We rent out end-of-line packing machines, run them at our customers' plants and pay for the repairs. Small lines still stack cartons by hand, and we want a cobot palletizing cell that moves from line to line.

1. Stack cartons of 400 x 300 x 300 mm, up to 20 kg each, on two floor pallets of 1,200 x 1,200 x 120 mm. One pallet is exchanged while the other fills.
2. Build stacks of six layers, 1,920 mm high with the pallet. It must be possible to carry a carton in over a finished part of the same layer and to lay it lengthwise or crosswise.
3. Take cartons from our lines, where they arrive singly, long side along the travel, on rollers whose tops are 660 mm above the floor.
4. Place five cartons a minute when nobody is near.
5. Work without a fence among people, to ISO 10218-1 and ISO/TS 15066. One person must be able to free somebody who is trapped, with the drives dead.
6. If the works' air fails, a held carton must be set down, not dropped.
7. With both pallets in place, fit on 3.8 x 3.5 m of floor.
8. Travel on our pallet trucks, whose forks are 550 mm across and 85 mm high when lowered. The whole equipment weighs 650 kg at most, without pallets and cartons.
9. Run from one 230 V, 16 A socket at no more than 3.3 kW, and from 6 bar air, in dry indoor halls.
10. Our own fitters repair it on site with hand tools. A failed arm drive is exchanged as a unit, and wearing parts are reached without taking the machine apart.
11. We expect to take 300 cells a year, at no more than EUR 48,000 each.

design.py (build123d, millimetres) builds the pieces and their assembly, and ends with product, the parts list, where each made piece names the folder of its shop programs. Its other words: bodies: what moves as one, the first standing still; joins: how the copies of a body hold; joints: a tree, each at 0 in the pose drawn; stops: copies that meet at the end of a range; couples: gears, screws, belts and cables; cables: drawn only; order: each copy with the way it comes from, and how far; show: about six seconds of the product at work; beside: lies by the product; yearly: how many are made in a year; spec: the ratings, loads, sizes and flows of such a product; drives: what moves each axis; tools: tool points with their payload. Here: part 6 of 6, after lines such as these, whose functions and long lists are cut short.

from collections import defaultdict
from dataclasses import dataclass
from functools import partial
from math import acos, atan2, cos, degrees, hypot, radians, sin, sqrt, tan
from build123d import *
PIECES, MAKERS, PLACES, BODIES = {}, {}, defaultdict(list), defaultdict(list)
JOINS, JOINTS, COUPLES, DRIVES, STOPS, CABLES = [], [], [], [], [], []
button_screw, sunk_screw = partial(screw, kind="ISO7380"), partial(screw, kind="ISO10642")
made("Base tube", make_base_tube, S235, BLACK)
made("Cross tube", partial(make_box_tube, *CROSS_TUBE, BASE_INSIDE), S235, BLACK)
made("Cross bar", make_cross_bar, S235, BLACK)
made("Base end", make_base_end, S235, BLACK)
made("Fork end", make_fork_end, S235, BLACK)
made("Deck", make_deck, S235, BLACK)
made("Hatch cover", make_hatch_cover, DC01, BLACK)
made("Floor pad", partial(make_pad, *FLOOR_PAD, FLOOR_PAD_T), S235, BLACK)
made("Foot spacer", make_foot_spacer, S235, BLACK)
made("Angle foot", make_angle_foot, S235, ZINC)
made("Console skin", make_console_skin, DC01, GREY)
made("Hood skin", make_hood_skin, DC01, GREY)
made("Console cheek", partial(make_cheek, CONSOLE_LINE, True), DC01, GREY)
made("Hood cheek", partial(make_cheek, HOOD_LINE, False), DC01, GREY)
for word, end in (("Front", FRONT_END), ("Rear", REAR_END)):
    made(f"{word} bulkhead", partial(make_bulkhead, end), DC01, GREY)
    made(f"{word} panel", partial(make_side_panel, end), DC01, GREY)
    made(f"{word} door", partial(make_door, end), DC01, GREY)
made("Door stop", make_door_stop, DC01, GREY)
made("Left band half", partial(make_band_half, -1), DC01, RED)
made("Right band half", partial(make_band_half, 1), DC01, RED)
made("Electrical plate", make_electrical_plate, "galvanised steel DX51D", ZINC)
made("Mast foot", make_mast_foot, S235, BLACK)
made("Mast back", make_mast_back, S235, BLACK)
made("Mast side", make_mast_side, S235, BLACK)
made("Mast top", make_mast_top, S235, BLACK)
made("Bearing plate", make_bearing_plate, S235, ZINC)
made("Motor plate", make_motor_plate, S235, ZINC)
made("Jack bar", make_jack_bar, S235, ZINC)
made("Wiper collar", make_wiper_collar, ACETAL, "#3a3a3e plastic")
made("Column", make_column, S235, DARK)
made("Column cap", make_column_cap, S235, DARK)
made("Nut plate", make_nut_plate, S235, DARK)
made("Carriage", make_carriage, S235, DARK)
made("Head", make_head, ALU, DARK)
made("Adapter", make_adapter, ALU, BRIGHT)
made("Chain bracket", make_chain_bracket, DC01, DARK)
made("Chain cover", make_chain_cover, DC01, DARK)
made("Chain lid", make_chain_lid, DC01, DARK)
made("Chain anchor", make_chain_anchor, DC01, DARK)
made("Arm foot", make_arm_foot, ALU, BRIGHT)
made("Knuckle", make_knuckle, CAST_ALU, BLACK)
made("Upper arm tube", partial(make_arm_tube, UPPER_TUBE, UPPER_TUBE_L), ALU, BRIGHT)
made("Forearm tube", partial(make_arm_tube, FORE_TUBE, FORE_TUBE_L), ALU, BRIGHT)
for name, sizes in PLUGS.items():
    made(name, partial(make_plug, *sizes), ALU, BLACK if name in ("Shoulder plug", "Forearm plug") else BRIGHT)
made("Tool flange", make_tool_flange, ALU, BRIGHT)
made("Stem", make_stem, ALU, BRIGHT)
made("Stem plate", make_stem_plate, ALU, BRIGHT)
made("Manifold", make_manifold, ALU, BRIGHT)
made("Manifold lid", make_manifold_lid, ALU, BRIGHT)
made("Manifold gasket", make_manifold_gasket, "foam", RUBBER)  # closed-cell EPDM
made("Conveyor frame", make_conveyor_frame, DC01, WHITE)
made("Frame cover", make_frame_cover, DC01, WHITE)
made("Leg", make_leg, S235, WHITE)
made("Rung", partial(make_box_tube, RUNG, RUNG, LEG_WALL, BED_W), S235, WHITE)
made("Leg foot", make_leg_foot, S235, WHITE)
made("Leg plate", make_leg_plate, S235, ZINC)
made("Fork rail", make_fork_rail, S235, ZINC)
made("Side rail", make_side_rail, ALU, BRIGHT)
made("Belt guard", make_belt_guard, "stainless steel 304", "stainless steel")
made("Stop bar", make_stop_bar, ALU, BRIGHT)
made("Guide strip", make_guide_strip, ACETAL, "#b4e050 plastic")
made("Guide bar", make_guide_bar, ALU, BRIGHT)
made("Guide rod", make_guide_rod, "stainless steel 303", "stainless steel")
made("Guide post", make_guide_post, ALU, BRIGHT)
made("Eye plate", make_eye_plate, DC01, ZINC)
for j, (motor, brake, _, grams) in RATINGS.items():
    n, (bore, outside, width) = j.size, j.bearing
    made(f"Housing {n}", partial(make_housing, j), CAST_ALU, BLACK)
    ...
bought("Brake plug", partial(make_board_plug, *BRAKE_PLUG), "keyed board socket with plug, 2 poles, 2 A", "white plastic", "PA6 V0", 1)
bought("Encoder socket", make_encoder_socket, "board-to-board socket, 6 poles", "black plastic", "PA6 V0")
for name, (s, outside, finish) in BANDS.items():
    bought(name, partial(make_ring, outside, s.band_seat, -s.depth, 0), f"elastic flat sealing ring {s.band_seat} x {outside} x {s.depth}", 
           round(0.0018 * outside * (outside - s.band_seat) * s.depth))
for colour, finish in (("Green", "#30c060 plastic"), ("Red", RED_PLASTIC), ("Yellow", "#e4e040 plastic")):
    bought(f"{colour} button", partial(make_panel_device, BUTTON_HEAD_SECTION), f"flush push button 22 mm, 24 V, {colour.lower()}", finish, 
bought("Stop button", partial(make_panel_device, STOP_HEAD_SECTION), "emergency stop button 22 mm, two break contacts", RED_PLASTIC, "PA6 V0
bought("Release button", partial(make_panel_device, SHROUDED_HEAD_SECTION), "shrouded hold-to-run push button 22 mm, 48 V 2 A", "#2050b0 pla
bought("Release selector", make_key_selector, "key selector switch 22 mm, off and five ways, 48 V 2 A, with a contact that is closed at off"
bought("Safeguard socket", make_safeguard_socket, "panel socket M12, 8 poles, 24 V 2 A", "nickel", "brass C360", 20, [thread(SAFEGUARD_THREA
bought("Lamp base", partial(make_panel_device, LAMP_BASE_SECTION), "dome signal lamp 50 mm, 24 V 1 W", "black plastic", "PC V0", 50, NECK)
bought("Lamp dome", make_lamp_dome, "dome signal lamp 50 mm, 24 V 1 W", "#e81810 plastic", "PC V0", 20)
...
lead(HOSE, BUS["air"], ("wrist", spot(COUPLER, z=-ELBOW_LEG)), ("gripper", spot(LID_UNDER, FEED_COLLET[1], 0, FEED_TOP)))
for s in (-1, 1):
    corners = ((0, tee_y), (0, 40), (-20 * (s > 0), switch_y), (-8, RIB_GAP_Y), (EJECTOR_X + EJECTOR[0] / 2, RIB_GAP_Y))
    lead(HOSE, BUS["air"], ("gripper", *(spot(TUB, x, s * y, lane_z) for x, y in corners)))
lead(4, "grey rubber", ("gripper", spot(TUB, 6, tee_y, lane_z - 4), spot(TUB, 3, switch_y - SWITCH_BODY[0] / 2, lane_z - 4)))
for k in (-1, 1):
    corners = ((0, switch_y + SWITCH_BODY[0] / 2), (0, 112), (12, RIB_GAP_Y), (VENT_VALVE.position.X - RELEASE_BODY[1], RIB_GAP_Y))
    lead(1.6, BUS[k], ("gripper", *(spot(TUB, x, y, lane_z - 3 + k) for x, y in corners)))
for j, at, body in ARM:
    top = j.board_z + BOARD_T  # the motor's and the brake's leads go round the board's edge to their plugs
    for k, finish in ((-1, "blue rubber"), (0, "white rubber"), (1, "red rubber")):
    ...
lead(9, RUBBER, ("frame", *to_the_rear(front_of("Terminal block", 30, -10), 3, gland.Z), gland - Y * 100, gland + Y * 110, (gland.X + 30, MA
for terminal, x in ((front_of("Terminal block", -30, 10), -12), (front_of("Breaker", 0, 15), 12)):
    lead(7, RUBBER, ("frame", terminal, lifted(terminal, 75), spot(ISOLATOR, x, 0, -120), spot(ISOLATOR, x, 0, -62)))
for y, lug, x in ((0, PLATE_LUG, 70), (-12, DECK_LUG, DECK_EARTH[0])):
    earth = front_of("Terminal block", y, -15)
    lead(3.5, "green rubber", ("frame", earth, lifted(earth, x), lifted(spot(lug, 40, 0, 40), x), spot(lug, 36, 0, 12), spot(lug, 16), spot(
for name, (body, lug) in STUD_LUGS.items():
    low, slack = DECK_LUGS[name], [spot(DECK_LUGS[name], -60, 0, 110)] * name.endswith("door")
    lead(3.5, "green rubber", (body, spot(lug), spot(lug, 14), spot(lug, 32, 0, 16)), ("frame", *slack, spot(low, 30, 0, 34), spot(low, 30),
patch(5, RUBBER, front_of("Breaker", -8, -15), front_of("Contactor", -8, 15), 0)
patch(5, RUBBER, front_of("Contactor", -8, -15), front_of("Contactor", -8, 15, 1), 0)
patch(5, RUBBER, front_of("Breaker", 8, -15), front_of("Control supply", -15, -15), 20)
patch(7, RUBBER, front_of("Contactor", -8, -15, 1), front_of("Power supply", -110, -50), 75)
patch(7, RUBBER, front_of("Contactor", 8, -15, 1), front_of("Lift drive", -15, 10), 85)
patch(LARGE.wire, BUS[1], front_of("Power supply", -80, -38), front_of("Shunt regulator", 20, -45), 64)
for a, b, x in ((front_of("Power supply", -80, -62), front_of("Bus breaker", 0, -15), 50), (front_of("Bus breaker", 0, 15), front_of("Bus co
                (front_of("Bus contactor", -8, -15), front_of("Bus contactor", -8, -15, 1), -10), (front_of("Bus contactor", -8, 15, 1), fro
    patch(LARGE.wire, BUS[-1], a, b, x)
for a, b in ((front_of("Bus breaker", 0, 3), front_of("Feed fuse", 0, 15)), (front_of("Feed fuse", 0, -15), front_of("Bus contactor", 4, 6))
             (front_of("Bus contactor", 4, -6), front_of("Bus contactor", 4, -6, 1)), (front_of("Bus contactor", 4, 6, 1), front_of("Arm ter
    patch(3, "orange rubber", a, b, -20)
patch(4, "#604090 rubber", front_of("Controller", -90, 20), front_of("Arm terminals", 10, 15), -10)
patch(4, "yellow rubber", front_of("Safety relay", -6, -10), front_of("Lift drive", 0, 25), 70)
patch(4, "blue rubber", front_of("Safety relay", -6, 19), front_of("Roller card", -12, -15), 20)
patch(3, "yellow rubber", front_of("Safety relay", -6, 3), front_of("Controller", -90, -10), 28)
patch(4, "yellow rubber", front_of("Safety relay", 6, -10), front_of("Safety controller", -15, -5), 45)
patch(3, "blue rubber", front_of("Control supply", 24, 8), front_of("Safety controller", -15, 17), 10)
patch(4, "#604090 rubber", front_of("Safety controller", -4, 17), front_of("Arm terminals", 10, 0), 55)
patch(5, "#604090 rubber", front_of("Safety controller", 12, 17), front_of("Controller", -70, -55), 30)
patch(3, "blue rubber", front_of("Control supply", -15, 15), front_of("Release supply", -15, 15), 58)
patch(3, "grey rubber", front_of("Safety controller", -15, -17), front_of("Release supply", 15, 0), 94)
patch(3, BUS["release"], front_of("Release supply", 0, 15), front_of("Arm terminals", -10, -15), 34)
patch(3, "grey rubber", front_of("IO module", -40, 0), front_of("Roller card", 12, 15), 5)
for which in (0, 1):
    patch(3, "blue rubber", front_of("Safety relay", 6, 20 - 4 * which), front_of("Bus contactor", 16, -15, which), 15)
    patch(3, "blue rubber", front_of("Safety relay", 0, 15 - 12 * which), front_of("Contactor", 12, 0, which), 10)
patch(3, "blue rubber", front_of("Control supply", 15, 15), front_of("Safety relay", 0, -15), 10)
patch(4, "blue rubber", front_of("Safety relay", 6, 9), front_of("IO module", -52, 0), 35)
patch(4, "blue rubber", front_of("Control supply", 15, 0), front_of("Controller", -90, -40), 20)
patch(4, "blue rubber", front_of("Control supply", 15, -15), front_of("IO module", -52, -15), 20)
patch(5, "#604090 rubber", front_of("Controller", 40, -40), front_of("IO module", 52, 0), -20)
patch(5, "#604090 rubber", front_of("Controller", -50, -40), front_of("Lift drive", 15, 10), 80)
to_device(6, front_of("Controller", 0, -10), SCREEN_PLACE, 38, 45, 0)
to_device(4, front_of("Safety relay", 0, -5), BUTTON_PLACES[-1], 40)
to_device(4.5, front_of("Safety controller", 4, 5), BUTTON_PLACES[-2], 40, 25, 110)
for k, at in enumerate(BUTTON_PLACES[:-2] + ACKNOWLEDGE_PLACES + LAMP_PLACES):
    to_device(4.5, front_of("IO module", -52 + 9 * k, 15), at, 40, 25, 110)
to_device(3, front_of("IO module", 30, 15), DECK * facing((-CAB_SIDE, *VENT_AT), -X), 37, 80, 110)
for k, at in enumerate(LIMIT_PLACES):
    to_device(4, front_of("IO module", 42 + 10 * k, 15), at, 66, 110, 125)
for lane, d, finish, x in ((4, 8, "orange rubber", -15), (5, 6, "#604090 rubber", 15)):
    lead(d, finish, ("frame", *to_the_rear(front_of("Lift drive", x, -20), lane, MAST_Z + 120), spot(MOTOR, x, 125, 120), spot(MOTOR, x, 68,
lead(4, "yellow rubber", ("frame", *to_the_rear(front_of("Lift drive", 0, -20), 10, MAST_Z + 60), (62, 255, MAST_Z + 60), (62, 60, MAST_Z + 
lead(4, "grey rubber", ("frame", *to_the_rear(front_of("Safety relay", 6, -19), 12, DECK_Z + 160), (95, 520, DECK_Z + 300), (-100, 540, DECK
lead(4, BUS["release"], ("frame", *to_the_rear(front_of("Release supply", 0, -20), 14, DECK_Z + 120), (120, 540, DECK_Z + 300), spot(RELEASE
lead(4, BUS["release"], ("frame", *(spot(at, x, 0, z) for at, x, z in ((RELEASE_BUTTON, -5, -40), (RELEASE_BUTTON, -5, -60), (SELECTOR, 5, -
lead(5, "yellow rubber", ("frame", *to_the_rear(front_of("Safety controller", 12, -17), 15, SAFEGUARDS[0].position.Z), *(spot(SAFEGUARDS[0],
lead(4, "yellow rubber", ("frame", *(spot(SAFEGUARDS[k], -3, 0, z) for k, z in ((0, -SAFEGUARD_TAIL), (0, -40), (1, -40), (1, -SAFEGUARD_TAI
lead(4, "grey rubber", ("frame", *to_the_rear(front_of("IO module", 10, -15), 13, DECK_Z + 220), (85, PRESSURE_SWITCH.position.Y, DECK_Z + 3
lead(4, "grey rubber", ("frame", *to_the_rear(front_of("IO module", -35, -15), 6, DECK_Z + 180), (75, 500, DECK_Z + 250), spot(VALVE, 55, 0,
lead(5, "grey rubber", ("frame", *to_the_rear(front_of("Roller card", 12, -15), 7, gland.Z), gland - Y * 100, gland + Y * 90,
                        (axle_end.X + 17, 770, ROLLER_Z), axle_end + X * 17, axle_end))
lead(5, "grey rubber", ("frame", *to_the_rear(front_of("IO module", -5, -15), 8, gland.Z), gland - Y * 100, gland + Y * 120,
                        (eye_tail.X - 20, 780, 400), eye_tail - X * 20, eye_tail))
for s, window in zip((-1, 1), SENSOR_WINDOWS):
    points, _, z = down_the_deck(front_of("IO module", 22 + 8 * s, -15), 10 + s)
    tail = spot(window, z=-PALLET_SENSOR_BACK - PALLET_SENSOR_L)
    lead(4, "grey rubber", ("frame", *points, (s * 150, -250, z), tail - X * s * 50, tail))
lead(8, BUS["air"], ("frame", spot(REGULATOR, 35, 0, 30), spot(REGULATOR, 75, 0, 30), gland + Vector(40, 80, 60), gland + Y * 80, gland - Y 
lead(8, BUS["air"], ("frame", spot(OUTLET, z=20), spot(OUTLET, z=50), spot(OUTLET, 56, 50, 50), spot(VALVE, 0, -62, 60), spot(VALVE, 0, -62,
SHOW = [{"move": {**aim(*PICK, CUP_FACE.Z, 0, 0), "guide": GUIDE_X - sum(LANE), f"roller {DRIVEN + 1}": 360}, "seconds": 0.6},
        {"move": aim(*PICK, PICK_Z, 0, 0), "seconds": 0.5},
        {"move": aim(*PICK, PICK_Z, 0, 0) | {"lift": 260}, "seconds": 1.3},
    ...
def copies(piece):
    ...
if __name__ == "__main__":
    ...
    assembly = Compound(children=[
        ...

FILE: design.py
        *copies("Button screw M4x10"),  # Button screw M4x10
        *copies("Screen case"),  # Screen case
        *copies("Screen glass"),  # Screen glass
        *copies("Cap screw M4x8"),  # Cap screw M4x8
        *copies("Green button"),  # Green button
        *copies("Ring nut"),  # Ring nut
        *copies("Red button"),  # Red button
        *copies("Yellow button"),  # Yellow button
        *copies("Stop button"),  # Stop button
        *copies("Lamp base"),  # Lamp base
        *copies("Lamp dome"),  # Lamp dome
        *copies("Isolator plate"),  # Isolator plate
        *copies("Isolator knob"),  # Isolator knob
        *copies("Bulkhead grommet"),  # Bulkhead grommet
        *copies("Hood skin"),  # Hood skin
        *copies("Rear bulkhead"),  # Rear bulkhead
        *copies("Hood cheek"),  # Hood cheek
        *copies("Gland M20"),  # Gland M20
        *copies("Gland nut M20"),  # Gland nut M20
        *copies("Gland M12"),  # Gland M12
        *copies("Gland nut M12"),  # Gland nut M12
        *copies("Regulator"),  # Regulator
        *copies("Button screw M5x10"),  # Button screw M5x10
        *copies("Valve"),  # Valve
        *copies("Release selector"),  # Release selector
        *copies("Release button"),  # Release button
        *copies("Safeguard socket"),  # Safeguard socket
        *copies("Chain anchor"),  # Chain anchor
        *copies("Clinch nut M5"),  # Clinch nut M5
        *copies("Chain fixed end"),  # Chain fixed end
        *copies("Cap screw M5x16"),  # Cap screw M5x16
        *copies("Front panel"),  # Front panel
        *copies("Cap screw M4x6"),  # Cap screw M4x6
        *copies("Rear panel"),  # Rear panel
        *copies("Electrical plate"),  # Electrical plate
        *copies("Isolator switch"),  # Isolator switch
        *copies("DIN rail"),  # DIN rail
        *copies("Button screw M4x6"),  # Button screw M4x6
        *copies("Upper DIN rail"),  # Upper DIN rail
        *copies("Power supply"),  # Power supply
        *copies("Lift drive"),  # Lift drive
        *copies("Shunt regulator"),  # Shunt regulator
        *copies("Controller"),  # Controller
        *copies("Release supply"),  # Release supply
        *copies("Breaker"),  # Breaker
        *copies("Contactor"),  # Contactor
        *copies("Safety relay"),  # Safety relay
        *copies("Control supply"),  # Control supply
        *copies("Safety controller"),  # Safety controller
        *copies("Terminal block"),  # Terminal block
        *copies("IO module"),  # IO module
        *copies("Bus breaker"),  # Bus breaker
        *copies("Bus contactor"),  # Bus contactor
        *copies("Feed fuse"),  # Feed fuse
        *copies("Arm terminals"),  # Arm terminals
        *copies("Roller card"),  # Roller card
        *copies("Front door"),  # Front door
        *copies("Hinge fork"),  # Hinge fork
        *copies("Hinge leaf"),  # Hinge leaf
        *copies("Lock body"),  # Lock body
        *copies("Lock spindle"),  # Lock spindle
        *copies("Lock cam"),  # Lock cam
        *copies("Rear door"),  # Rear door
        *copies("Mast foot"),  # Mast foot
        *copies("Dowel 8x24"),  # Dowel 8x24
        *copies("Mast back"),  # Mast back
        *copies("Mast side"),  # Mast side
        *copies("Cap screw M6x25"),  # Cap screw M6x25
        *copies("Cap screw M8x25"),  # Cap screw M8x25
        *copies("Rail"),  # Rail
        *copies("Buffer"),  # Buffer
        *copies("Bearing plate"),  # Bearing plate
        *copies("Support housing"),  # Support housing
        *copies("Support sleeve"),  # Support sleeve
        *copies("Screw brake coil"),  # Screw brake coil
        *copies("Screw brake disc"),  # Screw brake disc
        *copies("Cap screw M6x50"),  # Cap screw M6x50
        *copies("Cap screw M6x55"),  # Cap screw M6x55
        *copies("Column"),  # Column
        *copies("Column cap"),  # Column cap
        *copies("Nut plate"),  # Nut plate
        *copies("Carriage"),  # Carriage
        *copies("Ball screw"),  # Ball screw
        *copies("Ball nut"),  # Ball nut
        *copies("Rail block"),  # Rail block
        *copies("Cap screw M6x20"),  # Cap screw M6x20
        *copies("Lock nut"),  # Lock nut
        *copies("Jack bar"),  # Jack bar
        *copies("Motor plate"),  # Motor plate
        *copies("Lift motor"),  # Lift motor
        *copies("Lift motor shaft"),  # Lift motor shaft
        *copies("Cap screw M8x20"),  # Cap screw M8x20
        *copies("Screw pulley"),  # Screw pulley
        *copies("Set screw M4x6"),  # Set screw M4x6
        *copies("End washer"),  # End washer
        *copies("Cap screw M6x16"),  # Cap screw M6x16
        *copies("Motor pulley"),  # Motor pulley
        *copies("Lift belt"),  # Lift belt
        *copies("Cap screw M4x25"),  # Cap screw M4x25
        *copies("Washer M10"),  # Washer M10
        *copies("Limit sensor"),  # Limit sensor
        *copies("Sensor nut M12"),  # Sensor nut M12
        *copies("Mast top"),  # Mast top
        *copies("Countersunk screw M5x25"),  # Countersunk screw M5x25
        *copies("Wiper felt"),  # Wiper felt
        *copies("Wiper collar"),  # Wiper collar
        *copies("Cap screw M12x50"),  # Cap screw M12x50
        *copies("Left band half"),  # Left band half
        *copies("Right band half"),  # Right band half
        *copies("Hatch cover"),  # Hatch cover
        *copies("Head"),  # Head
        *copies("Cap screw M12x30"),  # Cap screw M12x30
        *copies("Set screw M5x12"),  # Set screw M5x12
        *copies("Chain bracket"),  # Chain bracket
        *copies("Chain rising run"),  # Chain rising run
        *copies("Dowel 8x50"),  # Dowel 8x50
        *copies("Adapter"),  # Adapter
        *copies("Cap screw M10x45"),  # Cap screw M10x45
        *copies("Arm foot"),  # Arm foot
        *copies("Motor case 40"),  # Motor case 40
        *copies("Bearing outer ring 40"),  # Bearing outer ring 40
        *copies("Bearing inner ring 40"),  # Bearing inner ring 40
        *copies("Bearing clamp 40"),  # Bearing clamp 40
        *copies("Countersunk screw M3x10"),  # Countersunk screw M3x10
        *copies("Stator 40"),  # Stator 40
        *copies("Rotor shaft 40"),  # Rotor shaft 40
        *copies("Magnet ring 40"),  # Magnet ring 40
        *copies("Wave spring 40"),  # Wave spring 40
        *copies("End plate 40"),  # End plate 40
        *copies("Standoff M4x28"),  # Standoff M4x28
        *copies("Brake coil 40"),  # Brake coil 40
        *copies("Brake disc 40"),  # Brake disc 40
        *copies("Steady outer ring 40"),  # Steady outer ring 40
        *copies("Steady inner ring 40"),  # Steady inner ring 40
        *copies("Rotor code ring 40"),  # Rotor code ring 40
        *copies("Set screw M3x5"),  # Set screw M3x5
        *copies("Rotor sleeve 40"),  # Rotor sleeve 40
        *copies("Flexspline 40 fast"),  # Flexspline 40 fast
        *copies("Circular spline 40 fast"),  # Circular spline 40 fast
        *copies("Wave generator 40 fast"),  # Wave generator 40 fast
        *copies("Cap screw M4x16"),  # Cap screw M4x16
        *copies("Housing 40"),  # Housing 40
        *copies("Lip seal 40"),  # Lip seal 40
        *copies("Dowel 5x10"),  # Dowel 5x10
        *copies("Hub 40"),  # Hub 40
        *copies("Cable tube 40"),  # Cable tube 40
        *copies("Dowel 4x10"),  # Dowel 4x10
        *copies("Output code ring 40"),  # Output code ring 40
        *copies("Set screw M3x3"),  # Set screw M3x3
        *copies("Encoder reader 40"),  # Encoder reader 40
        *copies("Heat bridge 40"),  # Heat bridge 40
        *copies("Cap screw M3x25"),  # Cap screw M3x25
        *copies("Gap pad 40"),  # Gap pad 40
        *copies("Driver board 40"),  # Driver board 40
        *copies("Bus plug 40"),  # Bus plug 40
        *copies("Motor plug 40"),  # Motor plug 40
        *copies("Brake plug"),  # Brake plug
        *copies("Encoder socket"),  # Encoder socket
        *copies("Cap screw M4x14"),  # Cap screw M4x14
        *copies("Standoff M3x18"),  # Standoff M3x18
        *copies("Standoff M3x44"),  # Standoff M3x44
        *copies("Cap seal 40"),  # Cap seal 40
        *copies("Flexspline 40"),  # Flexspline 40
        *copies("Circular spline 40"),  # Circular spline 40
        *copies("Wave generator 40"),  # Wave generator 40
        *copies("Countersunk screw M6x20"),  # Countersunk screw M6x20
        *copies("Shoulder band"),  # Shoulder band
        *copies("Upper arm tube"),  # Upper arm tube
        *copies("Shoulder plug"),  # Shoulder plug
        *copies("Dowel 6x8"),  # Dowel 6x8
        *copies("Elbow plug"),  # Elbow plug
        *copies("Knuckle"),  # Knuckle
        *copies("Collar band"),  # Collar band
        *copies("Motor case 32"),  # Motor case 32
        *copies("Bearing outer ring 32"),  # Bearing outer ring 32
        *copies("Bearing inner ring 32"),  # Bearing inner ring 32
        *copies("Bearing clamp 32"),  # Bearing clamp 32
        *copies("Stator 32"),  # Stator 32
        *copies("Rotor shaft 32"),  # Rotor shaft 32
        *copies("Magnet ring 32"),  # Magnet ring 32
        *copies("Wave spring 32"),  # Wave spring 32
        *copies("End plate 32"),  # End plate 32
        *copies("Standoff M3x25"),  # Standoff M3x25
        *copies("Brake coil 32"),  # Brake coil 32
        *copies("Brake disc 32"),  # Brake disc 32
        *copies("Cap screw M3x20"),  # Cap screw M3x20
        *copies("Steady outer ring 32"),  # Steady outer ring 32
        *copies("Steady inner ring 32"),  # Steady inner ring 32
        *copies("Rotor code ring 32"),  # Rotor code ring 32
        *copies("Rotor sleeve 32"),  # Rotor sleeve 32
        *copies("Flexspline 32"),  # Flexspline 32
        *copies("Circular spline 32"),  # Circular spline 32
        *copies("Wave generator 32"),  # Wave generator 32
        *copies("Cap screw M3x12"),  # Cap screw M3x12
        *copies("Housing 32"),  # Housing 32
        *copies("Cap screw M5x45"),  # Cap screw M5x45
        *copies("Lip seal 32"),  # Lip seal 32
        *copies("Dowel 4x8"),  # Dowel 4x8
        *copies("Hub 32"),  # Hub 32

        *copies("Cable tube 32"),  # Cable tube 32
        *copies("Cap screw M5x20"),  # Cap screw M5x20
        *copies("Output code ring 32"),  # Output code ring 32
        *copies("Encoder reader 32"),  # Encoder reader 32
        *copies("Heat bridge 32"),  # Heat bridge 32
        *copies("Gap pad 32"),  # Gap pad 32
        *copies("Driver board 32"),  # Driver board 32
        *copies("Bus plug 32"),  # Bus plug 32
        *copies("Motor plug 32"),  # Motor plug 32
        *copies("Standoff M3x16"),  # Standoff M3x16
        *copies("Standoff M3x34"),  # Standoff M3x34
        *copies("Cap seal 32"),  # Cap seal 32
        *copies("Elbow band"),  # Elbow band
        *copies("Forearm tube"),  # Forearm tube
        *copies("Forearm plug"),  # Forearm plug
        *copies("Wrist plug"),  # Wrist plug
        *copies("Forearm band"),  # Forearm band
        *copies("Motor case 20"),  # Motor case 20
        *copies("Bearing outer ring 20"),  # Bearing outer ring 20
        *copies("Bearing inner ring 20"),  # Bearing inner ring 20
        *copies("Bearing clamp 20"),  # Bearing clamp 20
        *copies("Countersunk screw M2x8"),  # Countersunk screw M2x8
        *copies("Stator 20"),  # Stator 20
        *copies("Rotor shaft 20"),  # Rotor shaft 20
        *copies("Magnet ring 20"),  # Magnet ring 20
        *copies("Wave spring 20"),  # Wave spring 20
        *copies("End plate 20"),  # End plate 20
        *copies("Standoff M3x23"),  # Standoff M3x23
        *copies("Brake coil 20"),  # Brake coil 20
        *copies("Brake disc 20"),  # Brake disc 20
        *copies("Cap screw M2.5x20"),  # Cap screw M2.5x20
        *copies("Steady outer ring 20"),  # Steady outer ring 20
        *copies("Steady inner ring 20"),  # Steady inner ring 20
        *copies("Rotor code ring 20"),  # Rotor code ring 20
        *copies("Rotor sleeve 20"),  # Rotor sleeve 20
        *copies("Flexspline 20"),  # Flexspline 20
        *copies("Circular spline 20"),  # Circular spline 20
        *copies("Wave generator 20"),  # Wave generator 20
        *copies("Cap screw M2x8"),  # Cap screw M2x8
        *copies("Housing 20"),  # Housing 20
        *copies("Cap screw M3x30"),  # Cap screw M3x30
        *copies("Lip seal 20"),  # Lip seal 20
        *copies("Dowel 3x6"),  # Dowel 3x6
        *copies("Hub 20"),  # Hub 20
        *copies("Cable tube 20"),  # Cable tube 20
        *copies("Output code ring 20"),  # Output code ring 20
        *copies("Encoder reader 20"),  # Encoder reader 20
        *copies("Driver board 20"),  # Driver board 20
        *copies("Bus plug 20"),  # Bus plug 20
        *copies("Motor plug 20"),  # Motor plug 20
        *copies("Standoff M3x14"),  # Standoff M3x14
        *copies("Standoff M3x32"),  # Standoff M3x32
        *copies("Cap seal 20"),  # Cap seal 20
        *copies("Countersunk screw M4x16"),  # Countersunk screw M4x16
        *copies("Wrist band"),  # Wrist band
        *copies("Tool flange"),  # Tool flange
        *copies("Countersunk screw M6x25"),  # Countersunk screw M6x25
        *copies("Foot band"),  # Foot band
        *copies("Chain cover"),  # Chain cover
        *copies("Button screw M5x16"),  # Button screw M5x16
        *copies("Chain lid"),  # Chain lid
        *copies("Dowel 6x14"),  # Dowel 6x14
        *copies("Stem"),  # Stem
        *copies("Cap screw M6x30"),  # Cap screw M6x30
        *copies("Stem plate"),  # Stem plate
        *copies("Manifold"),  # Manifold
        *copies("Ejector"),  # Ejector
        *copies("Check valve"),  # Check valve
        *copies("Vent valve"),  # Vent valve
        *copies("Bonded seal"),  # Bonded seal
        *copies("Button screw M4x12"),  # Button screw M4x12
        *copies("Manifold gasket"),  # Manifold gasket
        *copies("Shim"),  # Shim
        *copies("Lid shim"),  # Lid shim
        *copies("Manifold lid"),  # Manifold lid
        *copies("Feed through"),  # Feed through
        *copies("Feed nut"),  # Feed nut
        *copies("Vacuum switch"),  # Vacuum switch
        *copies("Button screw M3x8"),  # Button screw M3x8
        *copies("Suction cup"),  # Suction cup
        *copies("Hose elbow"),  # Hose elbow
        *copies("Cap 40"),  # Cap 40
        *copies("Cap screw M3x8"),  # Cap screw M3x8
        *copies("Cap 32"),  # Cap 32
        *copies("Cap 20"),  # Cap 20
        *copies("Conveyor frame"),  # Conveyor frame
        *copies("Clinch nut M6"),  # Clinch nut M6
        *copies("Roller axle"),  # Roller axle
        *copies("Roller"),  # Roller
        *copies("Drive roller axle"),  # Drive roller axle
        *copies("Drive roller"),  # Drive roller
        *copies("Roller belt"),  # Roller belt
        *copies("Stop bar"),  # Stop bar
        *copies("Leg"),  # Leg
        *copies("Rung"),  # Rung
        *copies("Leg foot"),  # Leg foot
        *copies("Leg sleeve"),  # Leg sleeve
        *copies("Leg plate"),  # Leg plate
        *copies("Cap screw M8x50"),  # Cap screw M8x50
        *copies("Fork rail"),  # Fork rail
        *copies("Belt guard"),  # Belt guard
        *copies("Frame cover"),  # Frame cover
        *copies("Eye plate"),  # Eye plate
        *copies("Carton sensor"),  # Carton sensor
        *copies("Side rail"),  # Side rail
        *copies("Button screw M5x8"),  # Button screw M5x8
        *copies("Guide post"),  # Guide post
        *copies("Cap screw M6x70"),  # Cap screw M6x70
        *copies("Guide bar"),  # Guide bar
        *copies("Guide rod"),  # Guide rod
        *copies("Guide strip"),  # Guide strip
        *copies("Cap screw M4x20"),  # Cap screw M4x20
        *copies("Rod washer"),  # Rod washer
        *copies("Button screw M6x12"),  # Button screw M6x12
        *copies("Star knob"),  # Star knob
        *copies("Mains plug"),  # Mains plug
        *copies("Pallet"),  # Pallet
        *copies("Carton"),  # Carton
    ])

product = {
    "name": "Palletizing cell with a collaborative arm",
    "yearly": 300,
    "pieces": {name: PIECES[name] for name in PLACES},
    "bodies": dict(BODIES),
    "joins": JOINS,
    "joints": JOINTS,
    "stops": STOPS,
    "couples": COUPLES,
    "drives": DRIVES,
    # Plumb over the pallets' far corners the rated load asks up to 586 N m of the shoulder, all that it gives on average, and 251 of the elbow.
    # There the controller keeps to 3 m/s2 upward and, for the wrist's sake, 5 m/s2 sideways.
    "tools": [{"on": "Manifold-1", "at": tidy(CUP_FACE), "payload_kg": 20}],
    "beside": ["Pallet-2"],  # the empty pallet stands loose on the floor
    "cables": CABLES,
    "order": cell.steps,  # the weldments' coating and the threading of the cables are no steps of their own
    "show": SHOW,
    "spec": {"grams": 545000, "volts": 230, "watts": 3300,
             "loads": [{"on": "Manifold-1", "newtons": 300, "way": [0, 0, -1], "at": tidy(CUP_FACE)}]},  # 20 kg lifted at half a g
}
